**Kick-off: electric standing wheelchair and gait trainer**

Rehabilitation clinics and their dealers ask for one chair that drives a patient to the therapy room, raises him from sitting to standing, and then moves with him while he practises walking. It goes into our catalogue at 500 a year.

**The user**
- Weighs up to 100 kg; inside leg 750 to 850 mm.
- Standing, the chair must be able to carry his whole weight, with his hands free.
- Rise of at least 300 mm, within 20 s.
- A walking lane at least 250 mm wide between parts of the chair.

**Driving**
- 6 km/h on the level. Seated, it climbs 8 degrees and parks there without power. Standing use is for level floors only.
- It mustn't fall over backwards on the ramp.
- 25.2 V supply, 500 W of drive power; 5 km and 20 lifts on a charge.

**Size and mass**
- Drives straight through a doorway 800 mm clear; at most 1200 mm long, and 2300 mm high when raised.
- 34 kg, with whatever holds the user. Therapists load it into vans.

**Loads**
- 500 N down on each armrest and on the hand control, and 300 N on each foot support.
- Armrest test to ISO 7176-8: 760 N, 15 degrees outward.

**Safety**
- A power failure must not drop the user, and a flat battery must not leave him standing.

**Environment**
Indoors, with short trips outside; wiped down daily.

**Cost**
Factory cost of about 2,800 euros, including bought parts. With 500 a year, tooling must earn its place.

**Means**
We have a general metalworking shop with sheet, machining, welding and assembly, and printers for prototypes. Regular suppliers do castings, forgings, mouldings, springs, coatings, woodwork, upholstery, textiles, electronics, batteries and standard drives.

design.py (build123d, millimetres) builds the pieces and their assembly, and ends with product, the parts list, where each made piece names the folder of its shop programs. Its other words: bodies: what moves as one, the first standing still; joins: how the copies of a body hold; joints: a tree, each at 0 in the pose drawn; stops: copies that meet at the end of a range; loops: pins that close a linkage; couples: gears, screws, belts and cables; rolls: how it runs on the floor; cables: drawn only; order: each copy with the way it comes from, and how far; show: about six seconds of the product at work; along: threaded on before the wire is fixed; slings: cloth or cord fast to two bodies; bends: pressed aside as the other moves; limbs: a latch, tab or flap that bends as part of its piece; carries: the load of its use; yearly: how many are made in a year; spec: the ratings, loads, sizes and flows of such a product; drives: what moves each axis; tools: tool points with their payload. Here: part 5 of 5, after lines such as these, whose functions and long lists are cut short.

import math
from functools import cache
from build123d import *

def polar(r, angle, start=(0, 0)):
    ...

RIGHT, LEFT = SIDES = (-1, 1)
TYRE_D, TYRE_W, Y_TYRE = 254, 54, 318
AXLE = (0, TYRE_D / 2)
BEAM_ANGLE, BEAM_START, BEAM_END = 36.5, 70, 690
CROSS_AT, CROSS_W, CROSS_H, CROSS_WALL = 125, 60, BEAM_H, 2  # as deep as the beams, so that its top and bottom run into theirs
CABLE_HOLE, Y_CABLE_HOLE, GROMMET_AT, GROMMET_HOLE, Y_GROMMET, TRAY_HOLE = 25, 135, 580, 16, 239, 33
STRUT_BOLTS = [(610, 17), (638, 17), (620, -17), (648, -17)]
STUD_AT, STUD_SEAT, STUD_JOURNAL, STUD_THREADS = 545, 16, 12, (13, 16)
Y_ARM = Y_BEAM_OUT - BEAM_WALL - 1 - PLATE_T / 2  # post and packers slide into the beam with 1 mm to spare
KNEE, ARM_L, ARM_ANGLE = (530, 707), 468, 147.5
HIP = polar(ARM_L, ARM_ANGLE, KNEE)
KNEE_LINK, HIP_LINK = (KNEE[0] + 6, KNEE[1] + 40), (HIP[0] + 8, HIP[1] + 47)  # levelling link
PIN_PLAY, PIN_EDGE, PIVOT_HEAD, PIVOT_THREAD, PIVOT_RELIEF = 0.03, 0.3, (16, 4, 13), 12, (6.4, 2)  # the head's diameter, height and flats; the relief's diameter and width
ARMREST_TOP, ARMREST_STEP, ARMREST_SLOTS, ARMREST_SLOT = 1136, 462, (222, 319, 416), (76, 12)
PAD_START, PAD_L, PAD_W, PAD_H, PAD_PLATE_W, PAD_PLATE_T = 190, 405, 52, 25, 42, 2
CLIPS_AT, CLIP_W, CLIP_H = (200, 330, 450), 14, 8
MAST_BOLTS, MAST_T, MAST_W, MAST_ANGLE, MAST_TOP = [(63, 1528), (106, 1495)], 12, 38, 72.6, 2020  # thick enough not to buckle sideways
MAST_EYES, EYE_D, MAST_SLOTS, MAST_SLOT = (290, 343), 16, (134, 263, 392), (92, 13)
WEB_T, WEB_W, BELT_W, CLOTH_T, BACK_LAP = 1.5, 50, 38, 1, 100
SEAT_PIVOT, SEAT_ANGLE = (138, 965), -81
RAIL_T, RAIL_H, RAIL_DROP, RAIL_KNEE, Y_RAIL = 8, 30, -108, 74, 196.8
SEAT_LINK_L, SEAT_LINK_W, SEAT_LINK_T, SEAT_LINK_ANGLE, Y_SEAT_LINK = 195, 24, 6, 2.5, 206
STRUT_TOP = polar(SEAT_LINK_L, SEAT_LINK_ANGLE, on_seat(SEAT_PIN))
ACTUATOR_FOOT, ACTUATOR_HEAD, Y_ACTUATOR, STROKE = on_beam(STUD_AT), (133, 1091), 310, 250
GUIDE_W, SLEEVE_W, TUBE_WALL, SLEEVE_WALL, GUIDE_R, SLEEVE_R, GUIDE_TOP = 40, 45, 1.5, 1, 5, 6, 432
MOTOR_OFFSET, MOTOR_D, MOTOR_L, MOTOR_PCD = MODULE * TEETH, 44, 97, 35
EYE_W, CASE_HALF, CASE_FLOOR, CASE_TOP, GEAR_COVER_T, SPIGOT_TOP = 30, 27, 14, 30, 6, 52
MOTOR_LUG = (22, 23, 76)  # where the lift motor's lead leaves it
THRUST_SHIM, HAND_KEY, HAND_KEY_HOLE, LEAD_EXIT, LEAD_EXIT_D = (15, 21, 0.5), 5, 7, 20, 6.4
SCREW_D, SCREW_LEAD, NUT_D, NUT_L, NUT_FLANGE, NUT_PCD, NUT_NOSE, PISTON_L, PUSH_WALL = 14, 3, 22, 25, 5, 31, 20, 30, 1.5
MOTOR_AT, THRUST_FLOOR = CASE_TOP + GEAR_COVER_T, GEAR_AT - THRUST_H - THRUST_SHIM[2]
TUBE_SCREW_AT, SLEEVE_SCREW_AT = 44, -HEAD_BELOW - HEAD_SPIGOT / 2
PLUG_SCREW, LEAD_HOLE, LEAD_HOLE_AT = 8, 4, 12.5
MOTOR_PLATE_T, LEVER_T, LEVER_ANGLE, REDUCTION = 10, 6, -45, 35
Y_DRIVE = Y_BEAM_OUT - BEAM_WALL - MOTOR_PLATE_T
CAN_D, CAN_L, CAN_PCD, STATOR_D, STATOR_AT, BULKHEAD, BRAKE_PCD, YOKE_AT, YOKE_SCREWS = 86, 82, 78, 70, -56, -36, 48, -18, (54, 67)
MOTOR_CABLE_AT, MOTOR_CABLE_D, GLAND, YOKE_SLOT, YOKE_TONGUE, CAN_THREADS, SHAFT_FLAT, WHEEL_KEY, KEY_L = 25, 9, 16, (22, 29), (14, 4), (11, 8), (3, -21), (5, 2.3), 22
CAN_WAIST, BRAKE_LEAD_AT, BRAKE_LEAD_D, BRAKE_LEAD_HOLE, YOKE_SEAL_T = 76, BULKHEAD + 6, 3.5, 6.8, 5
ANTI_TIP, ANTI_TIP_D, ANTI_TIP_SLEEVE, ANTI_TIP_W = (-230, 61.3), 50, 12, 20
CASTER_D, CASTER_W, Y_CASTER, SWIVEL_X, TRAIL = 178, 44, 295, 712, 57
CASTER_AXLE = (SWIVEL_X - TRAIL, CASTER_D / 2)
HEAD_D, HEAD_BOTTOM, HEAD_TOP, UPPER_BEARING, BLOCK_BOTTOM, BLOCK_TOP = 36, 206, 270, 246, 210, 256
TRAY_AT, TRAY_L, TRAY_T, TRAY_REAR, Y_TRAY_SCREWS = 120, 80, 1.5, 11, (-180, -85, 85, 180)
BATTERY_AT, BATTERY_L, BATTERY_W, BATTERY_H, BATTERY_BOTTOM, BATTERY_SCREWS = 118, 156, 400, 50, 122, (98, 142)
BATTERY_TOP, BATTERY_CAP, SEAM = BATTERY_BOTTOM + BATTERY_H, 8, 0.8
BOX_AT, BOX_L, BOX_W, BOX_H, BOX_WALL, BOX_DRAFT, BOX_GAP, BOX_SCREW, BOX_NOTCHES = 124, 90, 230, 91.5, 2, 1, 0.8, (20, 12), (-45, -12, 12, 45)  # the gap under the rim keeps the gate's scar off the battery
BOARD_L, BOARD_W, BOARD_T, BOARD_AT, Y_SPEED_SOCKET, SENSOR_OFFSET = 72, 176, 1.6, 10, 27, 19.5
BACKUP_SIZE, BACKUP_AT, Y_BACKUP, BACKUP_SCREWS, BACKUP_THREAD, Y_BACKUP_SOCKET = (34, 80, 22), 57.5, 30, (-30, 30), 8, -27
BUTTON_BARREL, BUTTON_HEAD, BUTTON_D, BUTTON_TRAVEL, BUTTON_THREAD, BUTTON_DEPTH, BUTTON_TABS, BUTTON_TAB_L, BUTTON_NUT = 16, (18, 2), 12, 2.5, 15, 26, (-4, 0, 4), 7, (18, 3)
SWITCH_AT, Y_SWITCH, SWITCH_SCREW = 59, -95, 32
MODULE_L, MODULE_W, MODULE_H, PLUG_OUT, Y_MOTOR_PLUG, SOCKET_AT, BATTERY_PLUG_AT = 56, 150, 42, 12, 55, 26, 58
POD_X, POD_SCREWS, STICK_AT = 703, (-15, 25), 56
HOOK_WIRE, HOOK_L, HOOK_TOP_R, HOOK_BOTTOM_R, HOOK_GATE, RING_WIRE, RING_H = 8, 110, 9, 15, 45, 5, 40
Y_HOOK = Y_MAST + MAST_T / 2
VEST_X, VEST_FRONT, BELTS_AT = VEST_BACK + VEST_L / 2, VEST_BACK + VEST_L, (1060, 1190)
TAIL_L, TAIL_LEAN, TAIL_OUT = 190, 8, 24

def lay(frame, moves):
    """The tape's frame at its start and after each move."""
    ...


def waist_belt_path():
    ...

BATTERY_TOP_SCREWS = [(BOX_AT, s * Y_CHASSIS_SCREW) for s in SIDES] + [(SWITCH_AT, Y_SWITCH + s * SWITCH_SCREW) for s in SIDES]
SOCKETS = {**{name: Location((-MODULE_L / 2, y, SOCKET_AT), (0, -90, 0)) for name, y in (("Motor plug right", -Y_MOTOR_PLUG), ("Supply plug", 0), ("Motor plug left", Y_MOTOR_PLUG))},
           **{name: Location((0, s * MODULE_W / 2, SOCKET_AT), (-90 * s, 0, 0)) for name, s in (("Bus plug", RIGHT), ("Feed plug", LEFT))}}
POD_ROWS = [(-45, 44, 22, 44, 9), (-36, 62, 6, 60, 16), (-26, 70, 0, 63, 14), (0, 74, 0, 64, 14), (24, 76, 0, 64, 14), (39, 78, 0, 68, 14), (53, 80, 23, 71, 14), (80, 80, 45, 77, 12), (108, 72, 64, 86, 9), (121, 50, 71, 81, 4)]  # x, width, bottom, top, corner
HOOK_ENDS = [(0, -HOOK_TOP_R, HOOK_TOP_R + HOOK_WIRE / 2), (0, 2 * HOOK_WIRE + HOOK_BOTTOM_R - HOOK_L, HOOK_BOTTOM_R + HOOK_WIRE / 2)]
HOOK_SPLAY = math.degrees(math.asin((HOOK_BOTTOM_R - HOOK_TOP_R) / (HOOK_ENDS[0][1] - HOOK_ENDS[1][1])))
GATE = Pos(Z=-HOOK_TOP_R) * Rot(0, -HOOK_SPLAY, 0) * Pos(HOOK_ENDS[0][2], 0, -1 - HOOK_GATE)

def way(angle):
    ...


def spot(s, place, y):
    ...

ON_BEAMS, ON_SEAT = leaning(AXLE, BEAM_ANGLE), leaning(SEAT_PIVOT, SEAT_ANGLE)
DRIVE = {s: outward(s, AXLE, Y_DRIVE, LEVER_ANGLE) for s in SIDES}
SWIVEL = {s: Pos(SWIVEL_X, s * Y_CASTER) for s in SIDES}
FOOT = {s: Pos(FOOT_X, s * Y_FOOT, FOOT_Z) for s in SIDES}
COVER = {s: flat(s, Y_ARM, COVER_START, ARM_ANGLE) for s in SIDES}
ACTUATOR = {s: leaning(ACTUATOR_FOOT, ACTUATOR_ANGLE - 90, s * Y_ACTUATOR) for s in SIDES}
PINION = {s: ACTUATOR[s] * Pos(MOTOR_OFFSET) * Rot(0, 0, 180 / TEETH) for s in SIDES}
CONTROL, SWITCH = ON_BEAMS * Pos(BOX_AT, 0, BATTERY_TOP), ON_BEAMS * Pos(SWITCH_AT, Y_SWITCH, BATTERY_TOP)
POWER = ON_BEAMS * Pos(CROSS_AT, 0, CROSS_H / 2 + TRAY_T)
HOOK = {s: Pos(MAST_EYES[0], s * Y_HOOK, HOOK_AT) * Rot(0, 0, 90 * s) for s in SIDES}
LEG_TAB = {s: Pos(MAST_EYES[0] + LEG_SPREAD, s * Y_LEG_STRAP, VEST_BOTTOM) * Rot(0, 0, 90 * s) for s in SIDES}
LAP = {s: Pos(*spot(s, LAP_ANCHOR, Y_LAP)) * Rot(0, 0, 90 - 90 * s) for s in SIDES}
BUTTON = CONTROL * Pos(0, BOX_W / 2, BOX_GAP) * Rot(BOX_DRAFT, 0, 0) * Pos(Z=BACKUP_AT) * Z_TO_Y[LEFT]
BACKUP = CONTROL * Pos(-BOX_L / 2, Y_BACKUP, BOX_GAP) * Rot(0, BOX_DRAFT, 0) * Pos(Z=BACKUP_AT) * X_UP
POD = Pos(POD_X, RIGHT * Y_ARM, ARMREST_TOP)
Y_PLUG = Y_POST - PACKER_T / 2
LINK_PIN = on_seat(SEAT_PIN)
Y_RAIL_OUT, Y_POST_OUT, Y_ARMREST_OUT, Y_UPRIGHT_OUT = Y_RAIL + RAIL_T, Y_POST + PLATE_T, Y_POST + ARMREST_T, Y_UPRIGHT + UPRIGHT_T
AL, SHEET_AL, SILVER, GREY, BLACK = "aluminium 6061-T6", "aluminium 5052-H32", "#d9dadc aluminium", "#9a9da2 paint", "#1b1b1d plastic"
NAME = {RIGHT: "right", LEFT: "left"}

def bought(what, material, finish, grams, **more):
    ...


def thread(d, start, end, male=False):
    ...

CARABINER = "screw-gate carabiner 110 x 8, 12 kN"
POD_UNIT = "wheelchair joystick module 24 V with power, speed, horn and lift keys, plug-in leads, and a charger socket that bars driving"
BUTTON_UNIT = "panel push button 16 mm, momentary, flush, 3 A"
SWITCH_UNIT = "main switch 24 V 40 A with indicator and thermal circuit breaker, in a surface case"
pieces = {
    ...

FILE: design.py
    "Joystick pod": bought(POD_UNIT, "ABS", "#333336 plastic", 330, threads=[thread(5, (x, 0, 0), (x, 0, 10)) for x in POD_SCREWS]),
    "Joystick boot": bought(POD_UNIT, "rubber", "black rubber", 6),
    "Joystick": bought(POD_UNIT, "ABS and steel", "#3a3a3c plastic", 16),
    "Drive controller": bought("two-channel brushless wheelchair power module 24 V 50 A, with two brake outputs, inputs for brake release, speed limit and inhibit, and a 15 A fused outlet", "aluminium", "#303032 paint", 420),
    **dict.fromkeys(("Battery plug", "Supply plug"), bought("keyed two-pole power plug, 50 A", "rubber", "black rubber", 14)),
    **dict.fromkeys(("Motor plug right", "Motor plug left"), bought("keyed motor plug with crimp contacts, 3 x 30 A and 9 signal", "rubber", "black rubber", 16)),
    "Feed plug": bought("keyed plug with crimp contacts, 2 x 15 A and 3 signal", "rubber", "black rubber", 7),
    "Bus plug": bought("keyed four-pole bus plug, 12 mm over its collar", "rubber", "black rubber", 3),
    "Battery": bought("lithium battery 25.2 V 15.6 Ah, 7S6P, in a closed case with protection board, thermistor, 50 A fuse and a two-pole socket", "ABS case, 18650 cells", "#2a78d4 plastic", 2400,
                      threads=[thread(5, (x, s * BATTERY_W / 2, 10), (x, s * (BATTERY_W / 2 - 10), 10)) for x in BATTERY_SCREWS for s in SIDES] + [thread(5, (x, y, BATTERY_H), (x, y, BATTERY_H - 10)) for x, y in BATTERY_TOP_SCREWS]),
    "Main switch": bought(SWITCH_UNIT, "PA6", "#48484a plastic", 60),
    "Main switch rocker": bought(SWITCH_UNIT, "PC", "#c8202a plastic", 3),
    "Backup battery": bought("DC back-up module with a 24 V output limited to 3 A; lithium cells 11.1 V 0.45 Ah, 50 mA charger, protection board and thermistor in a closed case", "ABS case, pouch cells", BLACK, 70,
                             threads=[thread(4, (0, y, 0), (0, y, -BACKUP_THREAD)) for y in BACKUP_SCREWS]),
    "Lowering button": bought(BUTTON_UNIT, "stainless steel 304", "stainless steel", 13.7, threads=[{**thread(BUTTON_BARREL, (0, 0, 0), (0, 0, -BUTTON_THREAD), True), "pitch": 1}]),
    "Lowering button cap": bought(BUTTON_UNIT, "stainless steel 304", "#c8202a paint", 2.3),
    "Lowering button nut": bought(BUTTON_UNIT, "nickel brass", "nickel", 2.4, threads=[{**thread(BUTTON_BARREL, (0, 0, -BOX_WALL), (0, 0, -BOX_WALL - BUTTON_NUT[1])), "pitch": 1}]),
    "Lap anchor": bought("swivel anchor plate for 50 mm webbing, 8 mm eye", "mild steel", "blackened steel", 27),
    "Lap buckle right": bought("push-button lap belt buckle 50 mm with ladder lock, 4 kN", "PA6 on a steel frame", BLACK, 45),
    "Lap buckle left": bought("tongue for the lap belt buckle, 50 mm with ladder lock, 4 kN", "mild steel", "blackened steel", 33),
    "Leg strap pad": bought("padded sleeve 80 x 16 x 360 for 38 mm webbing, closed-cell foam on a stiff backing in a washable cover", "foam", "#1e1e20 fabric", 40),
    "Snap hook": bought(CARABINER, "stainless steel 316", "stainless steel", 78),
    "Hook gate": bought(CARABINER, "stainless steel 316", "stainless steel", 22),
    "D-ring": bought("welded D-ring 50 x 5", "stainless steel 304", "stainless steel", 26),
    "Strap adjuster": bought("ladder-lock slider for 46 mm webbing, 8 kN", "stainless steel 304", "stainless steel", 26),
    "Belt buckle": bought("quick-release harness buckle 38 mm with ladder lock, 4 kN", "PA6 on a steel frame", BLACK, 45),
    "Leg buckle": bought("quick-release harness buckle 38 mm with ladder lock, 4 kN, red", "PA6 on a steel frame", "#c8202a plastic", 45),
}

PER_SIDE = {"Packer": 2, "Strut washer": 4, "Strut screw": 4, "Stud washer": 2, "Stud screw": 2, "Eye washer": 2, "Eye screw": 2, "Motor plate screw": 3, "Motor screw": 4, "Motor cap screw": 4, "Motor bearing inner": 2,
            "Motor bearing outer": 2, "Brake screw": 3, "Lever screw": 2, "Reducer screw": 6, "Swivel bearing inner": 2, "Swivel bearing outer": 2, "Fork leg": 2, "Hub bearing inner": 2, "Hub bearing outer": 2,
            "Axle collar": 2, "Block screw": 2, "Friction washer": 2, "Footplate screw": 2, "Pivot bush": 8, "Pivot screw": 4, "Pivot nut": 4, "Cover screw": 2, "Pivot guard": 2, "Guard screw": 4, "Case screw": 4,
            "Eye bush": 4, "Lift motor screw": 4, "Spur gear": 2, "Gear pin": 2, "Nut screw": 2, "Tube screw": 2, "Rod guide screw": 2, "Head screw": 2, "Housing screw": 3, "Standoff": 2, "Frame screw": 2,
            "Overhead screw": 2, "Overhead nut": 2, "Armrest screw": 2, "Pad spacer": 2, "Rail screw": 3, "Link bush": 2, "Link shim": 2, "Battery screw": 2, "Box washer": 2, "Box screw": 2,
            "Duct grommet": 2, "Cover nut": 2, "Overhead washer": 2, "Box nut": 2, "Gusset": 2, "Packer pin": 4, "Block dowel": 2, "Hinge spring": 2, "Cover glide": 2, "Glide screw": 2,
            "Pivot washer": 4, "Motor plate washer": 3, "Mudguard washer": 2, "Mudguard screw": 2, "Link pin": 2, "Link pin washer": 2, "Link pin screw": 2}


def on(s, *names):
    """The copies of these pieces on one side; "Pivot bush 1 3" is that side's first and third."""
    found = []
    for name in names:
        piece = name.rstrip(" 0123456789")
        count = PER_SIDE.get(piece, 1)
        if f"{piece} {NAME[s]}" in pieces:
            found.append(f"{piece} {NAME[s]}-1")
        else:
            found += [f"{piece}-{int(k) + count * (s == LEFT)}" for k in name[len(piece):].split() or range(1, count + 1)]
    return found


def both(*names):
    return on(RIGHT, *names) + on(LEFT, *names)


def every(name, count):
    return [f"{name}-{k + 1}" for k in range(count)]


def at(place, *point):
    return list((place * Pos(*point)).position)


def along(place, *direction):
    return list((place * Pos(*direction)).position - place.position)


BELTS = ["Waist belt-1", "Chest belt-1"]
HARNESS = [*both("Snap hook", "Hook gate", "D-ring", "Hanging strap", "Strap adjuster", "Rear strap", "Leg strap", "Leg strap pad"), "Vest-1", *BELTS, *every("Belt buckle", 2)]
bodies = {
    "frame": ["Cross tube-1"],
    "upper frame": [*both("Armrest frame", "Upright", "Standoff", "Frame screw", "Top rod screw", "Overhead arm", "Overhead screw", "Overhead washer", "Overhead nut", "Pad plate", "Pad spacer", "Armrest screw", "Armrest pad", "Head stud", "Stud washer 2",
                          "Stud screw 2", "Eye washer 2", "Eye screw 2", "Pivot bush 5 6 7 8", "Seat hinge screw", "Seat hinge washer", "Seat hinge nut", "Seat shim", "Top rod end",
                          "Link pin 2", "Link pin washer 2", "Link pin screw 2"), "Top rod-1", *every("Back rod", 2),
                    *every("Cable clip", 3), "Joystick pod-1", "Joystick boot-1", *every("Pod screw", 2), *every("Back strap", 2), "Back panel-1", "Back cushion-1", "Back cover-1", *HARNESS],
    "seat": [*both("Seat rail", "Rail screw", "Seat bush", "Rail pivot screw", "Link shim 2", "Link washer", "Link nut"), *every("Seat rod", 3), "Seat pan-1", *every("Pan screw", 6), "Seat cushion-1", "Seat cover-1"],
    "joystick": ["Joystick-1"],
    "rocker": ["Main switch rocker-1"],
    "lowering button": ["Lowering button cap-1"],
}
SIDE_BODIES = {
    "wheel": ["Drive rim", "Drive tyre", "Reducer carrier", "Wheel key", "Wheel washer", "Wheel screw", "Hub cap", "Cap ring"],
    "rotor": ["Rotor shaft", "Rotor", "Motor bearing inner", "Brake disc", "Reducer sun"],
    "brake lever": ["Brake yoke", "Release lever", "Lever screw"],
    "anti-tip wheel": ["Anti-tip wheel"],
    "fork": ["Fork crown", "Fork leg", "Caster stem", "Swivel collar", "Swivel sleeve", "Swivel bearing inner", "Stem nut", "Caster axle", "Axle nut", "Axle collar", "Axle sleeve", "Hub bearing inner"],
    "caster": ["Caster rim", "Caster tyre", "Hub bearing outer"],
    "footplate": ["Foot arm", "Footplate", "Footplate screw"],
    "arm": ["Lift bar", "Cover nut", "Arm cover", "Cover screw", "Cover glide", "Glide screw", "Pivot guard", "Guard screw", "Pivot screw 1 3", "Pivot washer 1 3", "Pivot nut 1 3"],
    "levelling link": ["Levelling link", "Pivot screw 2 4", "Pivot washer 2 4", "Pivot nut 2 4"],
    "seat link": ["Seat link", "Link bush"],
    "actuator": ["Gear case", "Gear cover", "Case screw", "Eye bush 1 2", "Lift motor", "Lift motor screw", "Thrust shim", "Thrust housing washer", "Thrust balls", "Screw bearing outer", "Guide tube", "Limit switches",
                 "Tube screw", "Rod guide", "Rod guide screw", "Housing front", "Housing back", "Housing screw"],
    "rod": ["Push rod", "Lead nut", "Nut screw", "Piston", "Limit magnet", "Actuator head", "Eye bush 3 4", "Outer tube", "Head screw", "Tube collar"],
    "screw": ["Lead screw", "Spur gear 1", "Gear pin 1", "Thrust shaft washer", "Screw bearing inner", "Screw guide", "Guide screw"],
    "pinion": ["Lift motor shaft", "Spur gear 2", "Gear pin 2"],
    "leg tab": ["Leg tab", "Leg buckle"],
    "lap belt": ["Lap anchor", "Lap strap", "Lap buckle"],
}
# The welds are TIG, and the round seats that are glued take retaining compound. Machine screws without a lock nut have a dry locking patch; the frame's M8 screws take 22 N m.
SIDE_JOINS = [
    ("Fork leg", "Fork crown", "weld"), ("Pivot bush 1 2 3 4", "Post", "press"), ("Pivot bush 5 6 7 8", "Armrest frame", "press"), ("Seat bush", "Seat rail", "press"), ("Link bush", "Seat link", "press"),
    ("Eye bush 1 2", "Gear case", "press"), ("Eye bush 3 4", "Actuator head", "press"), ("Motor bearing outer 1", "Motor housing", "glue"), ("Yoke seal", "Motor housing", "glue"), ("Lead sleeve", "Motor housing", "press"),
    ("Motor bearing inner", "Rotor shaft", "press"), ("Stator", "Motor housing", "glue"), ("Rotor", "Rotor shaft", "glue"), ("Cap ring", "Hub cap", "press"), ("Cap ring", "Drive rim", "press"), ("Drive tyre", "Drive rim", "press"),
    ("Caster tyre", "Caster rim", "press"), ("Hub bearing outer", "Caster rim", "press"), ("Swivel bearing outer", "Caster block", "press"), ("Head cap", "Caster block", "press"), ("Marker", "Caster block", "glue"),
    ("Screw bearing outer", "Gear cover", "press"), ("Screw bearing inner", "Lead screw", "press"), ("Gear pin 1", "Lead screw", "press"), ("Gear pin 2", "Lift motor shaft", "press"),
    ("Gear pin 1", "Spur gear 1", "press"), ("Gear pin 2", "Spur gear 2", "press"), ("Limit switches", "Guide tube", "glue"), ("Beam plug", "Beam", "press"), ("Cover nut", "Lift bar", "press"),
    ("Gusset", "Beam", "weld"), ("Stud sleeve", "Beam", "weld"), ("Packer pin", "Post", "press"), ("Packer pin 1 2", "Packer 1", "press"), ("Packer pin 3 4", "Packer 2", "press"), ("Block dowel", "Caster block", "press"),
    ("Armrest pad", "Pad plate", "glue"), ("Tube collar", "Outer tube", "glue"), ("Snap hook", "Overhead arm", "linked"), ("D-ring", "Snap hook", "linked"), ("Hanging strap", "D-ring", "tie"),
    ("Hanging strap", "Strap adjuster", "tie"), ("Rear strap", "Strap adjuster", "tie"), ("Leg tab", "Hanging strap", "sew"), ("Leg strap", "Rear strap", "sew"),
    ("Lap strap", "Lap anchor", "tie"), ("Lap strap", "Lap buckle", "tie")]
joins = [*[[c, "Armrest frame right-1", "glue"] for c in every("Cable clip", 3)], *[[c, "Cross tube-1", "press"] for c in every("Tray nut", 4)], ["Seat cushion-1", "Seat pan-1", "glue"],
         ["Seat cover-1", "Seat cushion-1", "glue"], ["Seat cover-1", "Seat pan-1", "glue"], ["Back cushion-1", "Back panel-1", "glue"], ["Back cover-1", "Back cushion-1", "glue"], ["Back cover-1", "Back panel-1", "sew"],
         *[[c, "Cross tube-1", "weld"] for c in both("Beam", "Gusset")], *[[c, "Top rod-1", "weld"] for c in both("Top rod end")], *[[c, "Control chassis-1", "press"] for c in every("Board standoff", 6) + both("Box nut")],
         *[[c, band, "sew"] for band in BELTS for c in ["Vest-1", *both("Hanging strap", "Rear strap")]],
         *[[f"{name}-1", "Drive controller-1", "press"] for name in SOCKETS], ["Battery plug-1", "Battery-1", "press"],
         *[[c, "Back panel-1", "sew"] for c in every("Back strap", 2)], *[[c, u, "tie"] for c in every("Back strap", 2) for u in both("Upright")],
         *[[c, *on(s, host), how] for s in SIDES for guests, host, how in SIDE_JOINS for c in on(s, guests)]]

ACROSS, UPWARD = [0, 1, 0], [0, 0, 1]


def hinge(name, parent, place, axis=ACROSS, **more):
    return {"name": name, "type": "hinge", "on": parent, "moves": name, "at": list(place), "axis": list(axis), **more}


joints, loops, couples, drives, stops = [], [], [], [], []
for s in SIDES:
    n = NAME[s] + " "
    bodies.update({n + body: on(s, *names) for body, names in SIDE_BODIES.items()})
    tube = along(ACTUATOR[s], 0, 0, 1)
    joints += [
        hinge(n + "wheel", "frame", spot(s, AXLE, Y_TYRE)),
        hinge(n + "rotor", "frame", at(DRIVE[s], 0, 0, STATOR_AT)),
        hinge(n + "brake lever", "frame", at(DRIVE[s], 0, 0, YOKE_AT), along(DRIVE[s], 0, 1, 0), range=[0, 6], holds_by=on(s, "Brake yoke", "Brake")),
        hinge(n + "anti-tip wheel", "frame", spot(s, ANTI_TIP, Y_DRIVE - 10)),
        hinge(n + "fork", "frame", at(SWIVEL[s], 0, 0, UPPER_BEARING), UPWARD),
        hinge(n + "caster", n + "fork", spot(s, CASTER_AXLE, Y_CASTER)),
        hinge(n + "footplate", "frame", FOOT[s].position, (-s, 0, 0), range=[0, 90], holds_by=on(s, "Friction washer 1", "Foot arm")),
        hinge(n + "arm", "frame", spot(s, KNEE, Y_ARM)),
        hinge(n + "levelling link", "frame", spot(s, KNEE_LINK, Y_ARM)),
        hinge(n + "seat link", "frame", spot(s, STRUT_TOP, Y_SEAT_LINK)),
        hinge(n + "actuator", "frame", ACTUATOR[s].position),
        {"name": n + "lift", "type": "slide", "on": n + "actuator", "moves": n + "rod", "at": at(ACTUATOR[s], 0, 0, GUIDE_TOP), "axis": tube, "range": [-STROKE, 0]},
        hinge(n + "screw", n + "actuator", at(ACTUATOR[s], 0, 0, CASE_TOP), tube),
        hinge(n + "pinion", n + "actuator", at(PINION[s], 0, 0, CASE_TOP), tube),
        hinge(n + "leg tab", "upper frame", LEG_TAB[s].position, (0, -1, 0), range=[0, 95], flexes=on(s, "Leg tab")[0], holds_by="hand"),  # limp webbing that the thigh lifts
        hinge(n + "lap belt", "upper frame", LAP[s].position, range=[-180, 42], holds_by="hand"),
    ]
    loops += [{"between": [n + body, other], "at": list(spot(s, place, y)), "axis": ACROSS} for body, other, place, y in
              [("levelling link", "upper frame", HIP_LINK, Y_ARM), ("rod", "upper frame", ACTUATOR_HEAD, Y_ACTUATOR), ("seat link", "seat", LINK_PIN, Y_SEAT_LINK)] + [("arm", "upper frame", HIP, Y_ARM)] * (s == LEFT)]
    couples += [{"follows": n + "rotor", "drive": n + "wheel", "ratio": REDUCTION, "between": on(s, "Reducer sun", "Reducer carrier"), "unit": True},
                {"follows": n + "screw", "drive": n + "lift", "ratio": -360 / SCREW_LEAD, "between": on(s, "Lead screw", "Lead nut"), "unit": True},
                {"follows": n + "pinion", "drive": n + "screw", "ratio": -1, "between": on(s, "Spur gear 2 1")}]
    # Wheel: 0.53 N m x 35 x 0.9. With a 100 kg user, an 8 degree climb asks 14 N m of it, and parking there asks 12 N m of the 35 that the brake holds.
    # Lift: 2.6 N m through gears at 0.97 and a screw of 3 mm lead at 0.38. That user pushes on it with up to 870 N when hanging, and pulls with up to 600 N on the seat's front edge.
    # The lift's "brake" is its screw, which locks itself at a lead angle of 4.4 degrees
    drives += [{"joint": n + "wheel", "by": on(s, "Stator", "Rotor"), "rated": 16.7, "peak": 41, "speed": 771, "brake": True},
               {"joint": n + "lift", "by": on(s, "Lift motor", "Lift motor shaft"), "rated": 2000, "peak": 3000, "speed": 15, "brake": True}]
    stops += [{"joint": n + "footplate", "at": 0, "between": on(s, "Foot arm", "Cross strut")}, {"joint": n + "footplate", "at": 90, "between": on(s, "Foot arm", "Foot hinge")},
              {"joint": n + "lift", "at": 0, "between": on(s, "Lead nut", "Screw guide")}, {"joint": n + "lift", "at": -STROKE, "between": on(s, "Lead nut", "Gear cover")}]
joints += [hinge("upper frame", "right arm", spot(RIGHT, HIP, Y_ARM)), hinge("seat", "upper frame", spot(RIGHT, SEAT_PIVOT, Y_RAIL)),
           {"name": "joystick", "type": "ball", "on": "upper frame", "moves": "joystick", "at": at(POD, 0, 0, STICK_AT), "axis": UPWARD, "range": [-15, 15], "holds_by": "hand"},  # its own spring centres it
           hinge("rocker", "frame", at(SWITCH, 0, -22, 21), along(SWITCH, 0, 0, 1), range=[0, 8], holds_by=["Main switch rocker-1", "Main switch-1"]),
           {"name": "lowering button", "type": "slide", "on": "frame", "moves": "lowering button", "at": at(BUTTON, 0, 0, BUTTON_HEAD[1]), "axis": along(BUTTON, 0, 0, -1), "range": [0, BUTTON_TRAVEL]}]
TAIL_ROOT = lay(*waist_belt_path()[:2])[-2].position - Vector(0, 0, BELT_W)
limbs = [{"name": "belt tail", "of": "Waist belt-1", "box": [list(TAIL_ROOT + corner) for corner in ((-BELT_W, -BELT_W, -TAIL_L), (2 * BELT_W, BELT_W, 0))],
          "at": list(TAIL_ROOT + (VEST_X, 0, BELTS_AT[0])), "axis": [0, -1, 0], "range": [0, 75]}]  # limp webbing that the lap lifts


def put(names, direction=UPWARD, travel=40):
    return {"put": names, "from": list(direction), "travel": travel}


def moved(names, *moves, **more):
    return {"put": names, "path": [[v * travel for v in direction] for direction, travel in moves], **more}


def first(names):
    return {"put": names}


def opposite(direction):
    return [-v for v in direction]


def drive_steps(s):
    out, inside = [0, s, 0], [0, -s, 0]
    return [
        {"group": f"{NAME[s]} rotor", "steps": [first(on(s, "Rotor shaft")), put(on(s, "Rotor"), inside), put(on(s, "Motor bearing inner 1", "Motor bearing outer 1"), out, 70),
                                               put(on(s, "Motor bearing inner 2", "Motor bearing outer 2"), inside)]},
        {"group": f"{NAME[s]} cap", "steps": [first(on(s, "Motor cap")), put(on(s, "Wave washer"), out, 20), put(on(s, "Cable gland"), inside)]},
        {"group": f"{NAME[s]} brake", "steps": [first(on(s, "Brake", "Brake disc", "Brake yoke")), put(on(s, "Yoke seal"), way(LEVER_ANGLE), 50)]},
        {"group": f"{NAME[s]} drive", "steps": [
            first(on(s, "Motor housing")), put(on(s, "Stator"), inside), put([f"@{NAME[s]} rotor"], inside, 110), put([f"@{NAME[s]} cap"], inside), put(on(s, "Motor cap screw"), inside),
            put([f"@{NAME[s]} brake"], out, 60), put(on(s, "Brake screw"), out, 60), put(on(s, "Lead sleeve"), way(LEVER_ANGLE + 180), 15), put(on(s, "Release lever"), inside, 100), put(on(s, "Lever screw"), inside),
            put(on(s, "Motor plate"), out), put(on(s, "Motor screw"), out), put(on(s, "Reducer", "Reducer sun", "Reducer carrier"), out), put(on(s, "Reducer screw"), out),
            put(on(s, "Wheel key"), (1, 0, 0), 20), *[put(on(s, name), inside) for name in ("Anti-tip sleeve", "Anti-tip wheel", "Anti-tip washer", "Anti-tip axle")]]},
        put([f"@{NAME[s]} drive"], way(BEAM_ANGLE + 180), 160), *[put(on(s, name), out) for name in ("Motor plate washer", "Motor plate screw", "Mudguard", "Mudguard washer", "Mudguard screw")],
        {"group": f"{NAME[s]} wheel", "steps": [first(on(s, "Drive rim")), put(on(s, "Drive tyre"), out, 60)]},
        put([f"@{NAME[s]} wheel"], out, 70), put(on(s, "Wheel washer"), out), put(on(s, "Wheel screw"), out),
        {"group": f"{NAME[s]} hub cap", "steps": [first(on(s, "Hub cap")), put(on(s, "Cap ring"), inside, 15)]}, put([f"@{NAME[s]} hub cap"], out)]


def weld_steps(s):
    return [put(on(s, "Beam"), (0, s, 0)), put(on(s, "Stud sleeve"), (0, s, 0), 60), put(on(s, "Gusset 1"), way(BEAM_ANGLE - 90), 20), put(on(s, "Gusset 2"), way(BEAM_ANGLE + 90), 20)]

def frame_steps(s):
    out, inside, up_beam = [0, s, 0], [0, -s, 0], way(BEAM_ANGLE)
    return [
        moved(on(s, "Duct grommet 1"), (out, 12), (opposite(up_beam), 80)), put(on(s, "Duct grommet 2"), way(BEAM_ANGLE + 90), 15),
        {"group": f"{NAME[s]} post", "steps": [first(on(s, "Post")), put(on(s, "Pivot bush 1 3"), out), put(on(s, "Pivot bush 2 4"), inside), put(on(s, "Packer pin"), inside, 20), put(on(s, "Packer"), inside)]},
        put([f"@{NAME[s]} post"], up_beam, 120), put(on(s, "Cross strut"), inside), put(on(s, "Strut washer"), inside), put(on(s, "Strut screw"), inside, 60), put(on(s, "Beam plug"), up_beam, 20),
        put(on(s, "Foot stud"), out, 60), put(on(s, "Stud washer 1"), inside), put(on(s, "Stud screw 1"), inside), put(on(s, "Grommet"), way(BEAM_ANGLE - 90), 15)]


def caster_steps(s):
    out, inside, down, head_end, nut_end = [0, s, 0], [0, -s, 0], [0, 0, -1], (s, 0, 0), (-s, 0, 0)
    return [
        {"group": f"{NAME[s]} block", "steps": [first(on(s, "Caster block")), put(on(s, "Swivel bearing inner 1", "Swivel bearing outer 1"), down), put(on(s, "Swivel sleeve"), UPWARD, 70),
                                               put(on(s, "Swivel bearing inner 2", "Swivel bearing outer 2")), put(on(s, "Marker"), (0.7, 0.7 * s, 0)), put(on(s, "Block dowel"), inside, 20)]},
        put([f"@{NAME[s]} block"], out), put(on(s, "Foot hinge"), inside), put(on(s, "Block screw"), inside, 70),
        {"group": f"{NAME[s]} caster", "steps": [first(on(s, "Caster rim")), put(on(s, "Caster tyre"), out, 60), put(on(s, "Hub bearing inner 1", "Hub bearing outer 1"), inside), put(on(s, "Axle sleeve"), out, 50),
                                                put(on(s, "Hub bearing inner 2", "Hub bearing outer 2"), out)]},
        {"group": f"{NAME[s]} fork", "steps": [
            first(on(s, "Fork crown")), put(on(s, "Fork leg 1"), inside), put(on(s, "Fork leg 2"), out), put(on(s, "Caster stem"), down, 100), put(on(s, "Swivel collar"), UPWARD, 80),
            put([f"@{NAME[s]} caster"], (-1, 0, 0), 170), put(on(s, "Axle collar"), (-1, 0, 0), 100), put(on(s, "Caster axle"), out, 80), put(on(s, "Axle nut"), inside)]},
        put([f"@{NAME[s]} fork"], down, 80), put(on(s, "Stem nut")), put(on(s, "Head cap")),
        put(on(s, "Foot arm"), down, 60), put(on(s, "Friction washer"), down), put(on(s, "Hinge sleeve"), nut_end), put(on(s, "Hinge screw"), head_end, 70),
        put(on(s, "Hinge spring 1"), nut_end), put(on(s, "Hinge spring 2"), nut_end), put(on(s, "Hinge nut"), nut_end), put(on(s, "Footplate")), put(on(s, "Footplate screw"))]


def arm_steps(s):
    back = way(ARM_ANGLE)
    return [put(on(s, "Lift bar"), back, 60), put(on(s, "Cover nut"), way(ARM_ANGLE + 90), 20), put(on(s, "Levelling link"), back, 60), put(on(s, "Pivot screw 1 2"), (0, s, 0)),
            put(on(s, "Pivot washer 1 2"), (0, -s, 0)), put(on(s, "Pivot nut 1 2"), (0, -s, 0)),
            {"group": f"{NAME[s]} cover", "steps": [first(on(s, "Arm cover")), put(on(s, "Cover glide"), opposite(back)), put(on(s, "Glide screw 1"), (0, -1, 0)), put(on(s, "Glide screw 2"), ACROSS)]},
            put([f"@{NAME[s]} cover"], back, 470), put(on(s, "Cover screw"), way(ARM_ANGLE + 90))]


def upper_side_steps(s):
    out, inside = [0, s, 0], [0, -s, 0]
    return [{"group": f"{NAME[s]} armrest", "steps": [
        first(on(s, "Armrest frame")), put(on(s, "Pivot bush 5 7"), out), put(on(s, "Pivot bush 6 8"), inside), put(on(s, "Head stud"), out), put(on(s, "Stud washer 2"), inside), put(on(s, "Stud screw 2"), inside),
        put(on(s, "Pad plate")), put(on(s, "Pad spacer"), (0, 0, -1), 20), put(on(s, "Armrest screw"), inside), put(on(s, "Armrest pad")), *[put(every("Cable clip", 3), out)] * (s == RIGHT)]}]


def actuator_steps(s):
    up, x, n = along(ACTUATOR[s], 0, 0, 1), along(ACTUATOR[s], 1, 0, 0), NAME[s]
    down, near, far = opposite(up), [0, -1, 0], [0, 1, 0]
    return [
        {"group": f"{n} piston", "steps": [first(on(s, "Piston")), put(on(s, "Limit magnet"), along(ACTUATOR[s], 1, -1, 0), 45)]},
        {"group": f"{n} screw", "steps": [first(on(s, "Lead screw", "Lead nut")), put(on(s, "Screw guide"), up), put(on(s, "Guide screw"), up), put([f"@{n} piston"], up, 60), put(on(s, "Nut screw"), down),
                                         put(on(s, "Push rod"), up, 60)]},
        {"group": f"{n} case", "steps": [first(on(s, "Gear case")), put(on(s, "Eye bush 1"), near), put(on(s, "Eye bush 2"), far), put(on(s, "Thrust shim"), up)]},
        {"group": f"{n} guide", "steps": [first(on(s, "Guide tube")), put(on(s, "Limit switches"), down, 320)]},
        {"group": f"{n} head", "steps": [first(on(s, "Actuator head")), put(on(s, "Eye bush 3"), near), put(on(s, "Eye bush 4"), far), put(on(s, "Outer tube"), down), put(on(s, "Tube collar"), down)]},
        {"group": f"{n} actuator", "steps": [
            first(on(s, "Gear cover")), put(on(s, "Screw bearing inner", "Screw bearing outer"), down), put(on(s, "Lift motor", "Lift motor shaft"), up), put(on(s, "Lift motor screw"), down),
            put([f"@{n} screw"], up, 60), put(on(s, "Spur gear 1"), down), put(on(s, "Spur gear 2"), down), put(on(s, "Gear pin 1"), far, 30), put(on(s, "Gear pin 2"), along(PINION[s], 0, 1, 0), 30),
            put(on(s, "Thrust housing washer", "Thrust balls", "Thrust shaft washer"), down), put([f"@{n} case"], down), put(on(s, "Case screw"), up), put([f"@{n} guide"], up, 680),
            put(on(s, "Tube screw 1"), near), put(on(s, "Tube screw 2"), far), put(on(s, "Rod guide"), up, 300), put(on(s, "Rod guide screw 1"), near), put(on(s, "Rod guide screw 2"), far),
            put([f"@{n} head"], up, 300), put(on(s, "Head screw 1"), opposite(x)), put(on(s, "Head screw 2"), x), put(on(s, "Housing front"), near), put(on(s, "Housing back"), far), put(on(s, "Housing screw"), far)]},
        put([f"@{n} actuator"], (0, s, 0), 70), put(on(s, "Eye washer"), (0, s, 0)), put(on(s, "Eye screw"), (0, s, 0))]


def each(steps):
    return [one for s in SIDES for one in steps(s)]


OFF_BEAMS, OFF_SEAT = way(BEAM_ANGLE + 90), way(SEAT_ANGLE + 90)
order = [
    first(["Cross tube-1"]), *each(weld_steps), *each(frame_steps), put(every("Tray nut", 4), OFF_BEAMS),
    put(["Battery tray-1"], OFF_BEAMS), put(["Drive controller-1"], OFF_BEAMS, 130), put(every("Tray screw", 2) + every("Controller screw", 2), OFF_BEAMS),
    *[put([f"{name}-1"], along(POWER * place, 0, 0, 1), 20) for name, place in SOCKETS.items()],
    put(["Battery-1"], OFF_BEAMS), *each(lambda s: [put(on(s, "Battery screw"), (0, s, 0))]),
    {"group": "chassis", "steps": [first(["Control chassis-1"]), *each(lambda s: [put(on(s, "Box nut"), (0, -s, 0), 10)]), put(every("Board standoff", 6), opposite(OFF_BEAMS)),
                                   put(["Lift board-1"], OFF_BEAMS), put(every("Board screw", 6), OFF_BEAMS)]},
    {"group": "control box", "steps": [first(["Control box-1"]), put(["Lowering button-1", "Lowering button cap-1"], along(BUTTON, 0, 0, 1)),
                                       moved(["Lowering button nut-1"], (along(BUTTON, 0, 0, -1), BUTTON_DEPTH + BUTTON_TAB_L), (opposite(OFF_BEAMS), 90)),
                                       moved(["Backup battery-1"], (way(BEAM_ANGLE), 10), (opposite(OFF_BEAMS), 90)), put(every("Backup screw", 2), along(BACKUP, 0, 0, 1))]},
    put(["@chassis"], OFF_BEAMS), put(every("Chassis screw", 2), OFF_BEAMS), put(["@control box"], OFF_BEAMS, 60), *each(lambda s: [put(on(s, "Box washer"), (0, s, 0), 10), put(on(s, "Box screw"), (0, s, 0), 15)]),
    put(["Main switch-1", "Main switch rocker-1"], OFF_BEAMS), put(every("Switch screw", 2), OFF_BEAMS),
    *each(drive_steps), *each(caster_steps), *each(arm_steps), *each(upper_side_steps),
    {"group": "top rod", "steps": [first(["Top rod-1"]), *each(lambda s: [put(on(s, "Top rod end"), (0, s, 0))])]},
    {"group": "seat", "steps": [
        first(["Seat rail right-1"]), put(every("Seat rod", 3), ACROSS), put(["Seat rail left-1"], ACROSS), *each(lambda s: [put(on(s, "Rail screw"), (0, s, 0)), put(on(s, "Seat bush"), (0, s, 0))]),
        put(["Seat pan-1"], OFF_SEAT), put(every("Pan screw", 6), OFF_SEAT), put(["Seat cushion-1"], OFF_SEAT), put(["Seat cover-1"], OFF_SEAT, 80)]},
    {"group": "upper frame", "steps": [
        first(["Upright-1"]), put(every("Back rod", 2), ACROSS), put(["@top rod"], ACROSS), put(["Upright-2"], ACROSS), *each(lambda s: [put(on(s, "Top rod screw"), (0, s, 0))]), put(["@seat"], (-1, 0, 0), 120),
        *each(lambda s: [put(on(s, "Seat hinge screw"), (0, s, 0)), *[put(on(s, name), (0, -s, 0)) for name in ("Seat shim", "Seat hinge washer", "Seat hinge nut")]]),
        *each(lambda s: [put(on(s, "Link pin 2"), (0, -s, 0)), *[put(on(s, name), (0, s, 0)) for name in ("Lap anchor", "Link pin washer 2", "Link pin screw 2")]]),
        *each(lambda s: [put(on(s, "Standoff"), (0, s, 0)), put([f"@{NAME[s]} armrest"], (0, s, 0)), put(on(s, "Frame screw"), (0, s, 0), 90)])]},
    put(["@upper frame"], way(ARM_ANGLE), 70),
    *each(lambda s: [put(on(s, "Pivot screw 3 4"), (0, s, 0)), *[moved(on(s, name), ((0, -s, 0), PIVOT_THREAD + 0.3), ((-1, 0, 0), 60)) for name in ("Pivot washer 3 4", "Pivot nut 3 4")],
                     put(on(s, "Pivot guard 1"), way(ARM_ANGLE + 180), 130), moved(on(s, "Pivot guard 2"), (way(ARM_ANGLE), 16), (way(ARM_ANGLE + 90), 9), (way(ARM_ANGLE), 120)),
                     put(on(s, "Guard screw 1 2"), way(ARM_ANGLE - 90)), put(on(s, "Guard screw 3 4"), way(ARM_ANGLE + 90))]),
    *each(lambda s: [{"group": f"{NAME[s]} seat link", "steps": [first(on(s, "Seat link")), put(on(s, "Link bush 1"), (0, s, 0)), put(on(s, "Link bush 2"), (0, -s, 0))]},
                     put([f"@{NAME[s]} seat link"], (-1, 0, 0), 260), put(on(s, "Link shim 2"), (0, s, 0)), put(on(s, "Rail pivot screw"), (0, s, 0)),
                     put(on(s, "Link shim 1"), (0, -s, 0)), put(on(s, "Link pin 1"), (0, -s, 0)), put(on(s, "Link pin washer 1"), (0, s, 0)), put(on(s, "Link pin screw 1"), (0, s, 0)),
                     *[moved(on(s, name), ((0, -s, 0), 15), ((-1, 0, 0), 120)) for name in ("Link washer", "Link nut")]]),
    *each(actuator_steps),
    put(["Joystick pod-1", "Joystick boot-1", "Joystick-1"]), put(every("Pod screw", 2), (0, 0, -1)), put(["Battery plug-1"], opposite(OFF_BEAMS), 20),
    {"group": "backrest", "steps": [first(["Back panel-1"]), put(["Back cushion-1"], (1, 0, 0), 90), put(["Back cover-1"], (1, 0, 0), 90)]},
    {"put": every("Back strap", 2), "in_place": "threaded"}, put(["@backrest"], (1, 0, 0), 90),
    *each(lambda s: [put(on(s, "Overhead arm"), (0, -s, 0)), put(on(s, "Overhead screw"), (0, s, 0)), put(on(s, "Overhead washer"), (0, -s, 0)), put(on(s, "Overhead nut"), (0, -s, 0)),
                     moved(on(s, "Snap hook"), ((0, -s, 0), HOOK_GATE / 2), ((0, 0, -1), 60), turn={"at": at(HOOK[s], 0, 0, -HOOK_TOP_R), "axis": [s, 0, 0], "angle": 90 - HOOK_SPLAY}),
                     moved(on(s, "D-ring"), (along(HOOK[s] * GATE, 0, 0, 1), 40), (along(HOOK[s] * GATE, 1, 0, 0), 40), turn={"at": at(HOOK[s], 0, 0, HOOK_ENDS[1][1]), "axis": [s, 0, 0], "angle": 90 + HOOK_SPLAY}),
                     put(on(s, "Hook gate"), along(HOOK[s] * GATE, 1, 0, 0)), {"put": on(s, "Hanging strap"), "in_place": "threaded"},
                     {"put": on(s, "Strap adjuster"), "along": on(s, "Hanging strap")[0]}, {"put": on(s, "Rear strap"), "in_place": "threaded"}]),
    {"put": BELTS, "in_place": "threaded"}, *[{"put": [f"Belt buckle-{k}"], "along": band} for k, band in enumerate(BELTS, 1)], put(["Vest-1"], UPWARD, 330),
    *each(lambda s: [{"group": f"{NAME[s]} leg buckle", "steps": [first(on(s, "Leg buckle")), {"put": on(s, "Leg tab"), "in_place": "threaded"}]}, put([f"@{NAME[s]} leg buckle"], (1, 0, 0), 60)]),
    {"put": both("Leg strap", "Lap strap"), "in_place": "threaded"},
    *each(lambda s: [{"put": on(s, guest), "along": on(s, band)[0]} for guest, band in (("Leg strap pad", "Leg strap"), ("Lap buckle", "Lap strap"))]),
]


def run(body, place, corners, r):
    """A cable's way along straight runs through the corners, each rounded to r."""
    points = [Vector(at(place, *c)) for c in corners]
    ways = [(b - a).normalized() for a, b in zip(points, points[1:])]
    stations = [(points[0], ways[0])]
    for p, a, b in zip(points[1:], ways, ways[1:]):
        half = math.radians(a.get_angle(b)) / 2
        if half > 0.001:
            stations += [(p - a * r * math.tan(half), a), (p + (b - a).normalized() * r * (1 / math.cos(half) - 1), (a + b).normalized()), (p + b * r * math.tan(half), b)]
    stations.append((points[-1], ways[-1]))
    kept = [one for k, one in enumerate(stations) if not k or (one[0] - stations[k - 1][0]).length > 0.5]
    return [[body, [round(v, 2) for v in p], [round(v, 4) for v in d]] for p, d in kept]


def cable(d, *runs, finish="black rubber"):
    return {"d": d, "finish": finish, "through": [point for one in runs for point in one]}


REAR_PLUG, PLUG_AT = CROSS_AT - MODULE_L / 2 - PLUG_OUT, CROSS_H / 2 + TRAY_T + SOCKET_AT
BEHIND, BOARD_PLUG = BATTERY_AT - BATTERY_L / 2 - 6, (BOX_AT - BOARD_L / 2 + 2, BATTERY_TOP + BOARD_AT + BOARD_T + 4)
Y_LOOM, Y_DUCT = Y_ARM - 16, 244  # in the arm, and in the beam


def down_the_beam(s, n, across):
    """From the beam through the cross tube and up into the tray."""
    return [(CROSS_AT + 90, s * Y_DUCT, n), (CROSS_AT, s * Y_DUCT, n), (CROSS_AT, s * 200, n), (CROSS_AT + across, s * 165, 0), (CROSS_AT + across, s * Y_CABLE_HOLE, 0)]


def to_the_board(y, n):
    return [(BEHIND + 30, y, n), (BEHIND, y, n), (BEHIND, y, BOARD_PLUG[1]), (BOARD_PLUG[0], y, BOARD_PLUG[1])]


def from_the_pod(d, k, ending):
    """Under the armrest, round the hip, through the right arm and down the post; k is its place in the pair, 1 or -1."""
    y, z, pod = RIGHT * (Y_ARMREST_OUT + CLIP_W / 2 - 2.5 * k), ARMREST_TOP - CLIP_H / 2, at(POD, POD_ROWS[0][0], -10, 33 + 4 * k)
    return cable(d, run("upper frame", Pos(), [pod, (pod[0] - 12, pod[1], pod[2]), (pod[0] - 36, y - 16, pod[2] - 12), (PAD_START + PAD_L - 12, y - 16, z), (PAD_START + PAD_L - 60, y, z),
                                               (85 + 6 * k, y, z), (58 + 6 * k, y + 14, z - 55)], 17),
                 run("right arm", COVER[RIGHT], [(ARM_L + 44, -3 * k, Y_LOOM - Y_ARM), (15, -3 * k, Y_LOOM - Y_ARM)], 17),
                 run("frame", ON_BEAMS, [(768 + 4 * k, -Y_LOOM, 90), (BEAM_END + 14 + 2 * k, -Y_PLUG, -3 * k), (STRUT_BOLTS[0][0] - 16, -Y_PLUG, -3 * k), (STUD_AT + 18, -Y_DUCT, 19 - 3 * k),
                                         (STUD_AT - 25, -Y_DUCT, 19 - 3 * k), *down_the_beam(RIGHT, 3 - 3 * k, 3 * k - 3), *ending], 16))


def signal_cores(d, start, end):
    """They leave a cable at its power plug, and arch over to their own socket on the lift board."""
    return cable(d, run("frame", ON_BEAMS, [(BOARD_PLUG[0], y, BOARD_PLUG[1] + n) for y, n in ((start, 0), (start, 18), (end, 18), (end, 0))], 3 * d + 0.5))


def actuator_leads(s):
    x, y, z = MOTOR_OFFSET + MOTOR_LUG[0], MOTOR_LUG[1], MOTOR_AT + MOTOR_LUG[2]
    corner = GUIDE_W / 2 - TUBE_WALL - 3
    return [cable(6, run(f"{NAME[s]} actuator", ACTUATOR[s], [(x, y, z), (x, y, 3), (LEAD_EXIT, 0, 3), (LEAD_EXIT, 0, -52)], 19),
                  run("frame", ON_BEAMS, [(GROMMET_AT - 8, s * 272, -80), (GROMMET_AT, s * Y_GROMMET, -72), (GROMMET_AT, s * Y_GROMMET, -9), (STUD_AT + 5, s * Y_DUCT, -18), (STUD_AT - 25, s * Y_DUCT, -18),
                                          *down_the_beam(s, -6, 6), (CROSS_AT + 6, s * Y_CABLE_HOLE, 100), *to_the_board(s * BOX_NOTCHES[-1], 100)], 19)),
            cable(2, run(f"{NAME[s]} actuator", ACTUATOR[s], [(-corner, corner - 1, SPIGOT_TOP + 2), (-corner + 1, LEAD_HOLE_AT, TUBE_SCREW_AT), (-29, LEAD_HOLE_AT, TUBE_SCREW_AT), (-29, 25.5, TUBE_SCREW_AT + 1), (x - 5, 25.5, TUBE_SCREW_AT + 4),
                                                              (x - 5, y - 4, z - 15), (x - 5, y - 4, z)], 6.2))]


def backup_leads():
    """Two cores run from the lift board to the back-up battery; its output comes back through the lowering button."""
    x, y, z = BOARD_PLUG[0] - BOX_AT, Y_BACKUP_SOCKET, BOARD_PLUG[1] - BATTERY_TOP
    tab, high = BOX_W / 2 - BUTTON_DEPTH - BUTTON_TAB_L, BOX_GAP + BACKUP_AT
    return [cable(3, run("frame", CONTROL, [(x, y - 2, z), (x, y - 2, high), (x, Y_BACKUP - BACKUP_SIZE[1] / 2, high)], 10)),
            cable(2, run("frame", CONTROL, [(BOX_WALL + BACKUP_SIZE[2] - BOX_L / 2 + 1, Y_BACKUP, high), (BUTTON_TABS[0], Y_BACKUP, high), (BUTTON_TABS[0], tab, high)], 8), finish="red rubber"),
            cable(2, run("frame", CONTROL, [(BUTTON_TABS[1], tab, high), (BUTTON_TABS[1], y + 3, high), (x, y + 3, z + 24), (x, y + 3, z)], 8), finish="red rubber")]


def wheel_leads(s):
    """The brake's lead runs along the outside of the housing, and joins the motor's cable at its plug."""
    (x, n), y = polar(MOTOR_CABLE_AT, LEVER_ANGLE + 180 - BEAM_ANGLE), Y_DRIVE + STATOR_AT - 16
    lug, bend = (polar(r, LEVER_ANGLE + 180 - BEAM_ANGLE) for r in (31, 56))
    to_the_plug = lambda rise: [(30, s * Y_MOTOR_PLUG, PLUG_AT + rise), (REAR_PLUG, s * Y_MOTOR_PLUG, PLUG_AT + rise)]
    return [cable(MOTOR_CABLE_D, run("frame", ON_BEAMS, [(x, s * y, n), (x, s * 115, n), *to_the_plug(-2)], 28)),
            cable(BRAKE_LEAD_D, run("frame", ON_BEAMS, [*[(a, s * (Y_DRIVE + BRAKE_LEAD_AT), b) for a, b in (lug, bend)], (bend[0], s * 115, bend[1]), *to_the_plug(5)], 12))]


# Supply: battery 25.2 V, 40 A, and 50 A for seconds. From its two-pole plug, the plus runs in red 6 mm2 wire through the main switch, which is the stop and the circuit breaker, to the drive controller; the minus runs there in black.
#   With the switch off, both drives and both lifts are dead, the spring brakes close and the lead screws hold.
# Back-up, 24 V 3 A: a small battery in the control box, which the lift board keeps charged. After a flat battery or a blown fuse, the red button on the box's left end, while it is held, feeds the lift board behind its fuse
#   and closes the lowering line, and the board shuts off its main feed, so both actuators (0.9 A each) bring the user down to the seat in step, in about 20 s. Only a failed motor or board leaves them to be wound by a 5 mm hex key.
# Drive controller, 24 V 50 A: each wheel motor (12 A, and 30 A peak at low speed) has a 9 mm cable of 3 x 2.5 mm2 and five Hall cores (5 V). Its brake (24 V 0.4 A) and the brake's release switch have a four-core lead
#   to the same plug; the controller won't drive while a brake is released by hand. The joystick's 5 mm bus cable carries 24 V, 0 V, two data wires and the charger's 2 A.
#   A 7 mm cable of 2 x 1.5 mm2 feeds the lift board from the 15 A outlet, and three more cores, with a plug of their own, bring back its speed limit and its inhibit.
# Lift board, 24 V 15 A fused, and 5 V 0.1 A from a switching regulator: each lift motor (4.5 A, and 6.8 A peak) has a 6 mm cable of 2 x 0.75 mm2, with seven cores for its Hall encoder and its two limit switches,
#   whose lead joins it at the motor. The pod's lift keys, in a 4 mm cable of their own, feed the relays' coils and the series transistors' gates through the limit switches, which open some 4 mm before the end stops;
#   so a released key, a limit or a broken core cuts a motor twice over, without the program. By the transistors and a shunt each, the program starts the motors softly and keeps the sides in step.
#   Raising, it stops both at the current that 130 kg in the harness took at that height in the final test: 910 N an actuator seated, 1100 N raised. Behind it, a comparator latches each motor off at 2.9 A, 1300 N.
#   Lowering, a trapped limb first unloads the screw, so it stops both and backs off 20 mm if a current falls by 0.08 A within a second (160 N less push), as it does if one rises by 0.2 A within 0.3 s (90 N more pull).
#   The lift runs only while a key is held, and lowers its last 60 mm at half speed.
#   Seated, the chair reverses at 2 km/h at most. Raised, it is for level floors: off the lower switches the board holds it to 2.5 km/h forward, 1 km/h (5 J) in reverse and 0.3 m/s2,
#   and its tilt sensor bars driving beyond 3 degrees, and raising too.
# No plug fits another's socket. The leads are drawn through the frame by their small ends, the bus plug and the lift motors' 10 mm plugs, with cords that are laid in the beams beforehand.
SWITCH_BACK, SWITCH_LEADS, UNDER_BATTERY = SWITCH_AT - 15, BATTERY_TOP + 22, BATTERY_BOTTOM - PLUG_OUT
cables = [
    cable(5, run("frame", ON_BEAMS, [(BATTERY_PLUG_AT, Y_SWITCH - 3, UNDER_BATTERY), (BATTERY_PLUG_AT, Y_SWITCH - 3, 88), (SWITCH_BACK - 19, Y_SWITCH - 12, 88), (SWITCH_BACK - 19, Y_SWITCH - 12, SWITCH_LEADS),
                                     (SWITCH_BACK, Y_SWITCH - 12, SWITCH_LEADS)], 16), finish="red rubber"),
    cable(5, run("frame", ON_BEAMS, [(SWITCH_BACK, Y_SWITCH + 12, SWITCH_LEADS), (SWITCH_BACK - 19, Y_SWITCH + 12, SWITCH_LEADS), (SWITCH_BACK - 19, Y_SWITCH + 12, 84), (45, -3, PLUG_AT), (REAR_PLUG, -3, PLUG_AT)], 16),
          finish="red rubber"),
    cable(5, run("frame", ON_BEAMS, [(BATTERY_PLUG_AT, Y_SWITCH + 3, UNDER_BATTERY), (BATTERY_PLUG_AT, Y_SWITCH + 3, 91), (48, 3, 91), (48, 3, PLUG_AT), (REAR_PLUG, 3, PLUG_AT)], 16)),
    cable(7, run("frame", ON_BEAMS, [(CROSS_AT, MODULE_W / 2 + PLUG_OUT, PLUG_AT), (CROSS_AT, 112, PLUG_AT), (CROSS_AT, 112, 110), *to_the_board(BOX_NOTCHES[2], 110)], 22)),
    signal_cores(2, BOX_NOTCHES[2], Y_SPEED_SOCKET), *[signal_cores(3, s * BOX_NOTCHES[-1], s * (BOX_NOTCHES[-1] + SENSOR_OFFSET)) for s in SIDES],
    from_the_pod(5, 1, [(CROSS_AT, -Y_CABLE_HOLE, PLUG_AT), (CROSS_AT, -MODULE_W / 2 - PLUG_OUT, PLUG_AT)]),
    from_the_pod(4, -1, [(CROSS_AT - 6, -Y_CABLE_HOLE, 113), *to_the_board(BOX_NOTCHES[1], 113)]),
    *each(actuator_leads), *each(wheel_leads), *backup_leads(),
]

product = {
    "name": "Electric standing wheelchair and gait trainer",
    "yearly": 500,
    "pieces": pieces, "bodies": bodies, "joins": joins, "joints": joints, "stops": stops, "loops": loops, "couples": couples, "drives": drives, "cables": cables, "order": order, "limbs": limbs,
    "slings": [[*on(s, "Leg strap"), "upper frame", f"{NAME[s]} leg tab"] for s in SIDES],
    # As the seat comes up under the leg straps, their limp webbing and its pads fold on it.
    "bends": [*[on(s, "Yoke seal", "Brake yoke") for s in SIDES], *[[strap, "Seat cover-1"] for s in SIDES for strap in on(s, "Leg strap", "Leg strap pad")]],
    "rolls": {"along": [1, 0, 0], "wheels": [[f"{NAME[s]} {joint}", *on(s, tyre_name)] for s in SIDES for joint, tyre_name in (("wheel", "Drive tyre"), ("caster", "Caster tyre"))]},
    "tools": [{"on": arm, "at": list(spot(s, (MAST_EYES[0], MAST_TOP), Y_HOOK)), "payload_kg": 50} for s in SIDES for arm in on(s, "Overhead arm")],
    "carries": [{"on": both("Overhead arm"), "newtons": 1000}],
    "show": [{"move": {"roll": 400, "joystick.tilt": 12}, "seconds": 1.2},
             {"move": {"right lift": -STROKE, "left lift": -STROKE, "joystick.tilt": 0, "right leg tab": 95, "left leg tab": 95, "belt tail": 75, "right lap belt": 7.6, "left lap belt": 7.6}, "seconds": 2},
             {"move": {"roll": 0, "right footplate": 90, "left footplate": 90}, "seconds": 1.2},
             {"move": {"right lift": 0, "left lift": 0, "right leg tab": 0, "left leg tab": 0, "belt tail": 0, "right lap belt": 0, "left lap belt": 0}, "seconds": 2}],
    "spec": {"grams": 34000, "size": [1150, 690, 2030], "volts": 25.2, "watts": 500,
             "loads": [{"on": pad, "newtons": 500} for pad in [*both("Armrest pad"), "Joystick pod-1"]] + [{"on": plate, "newtons": 300} for plate in both("Footplate")]},
}
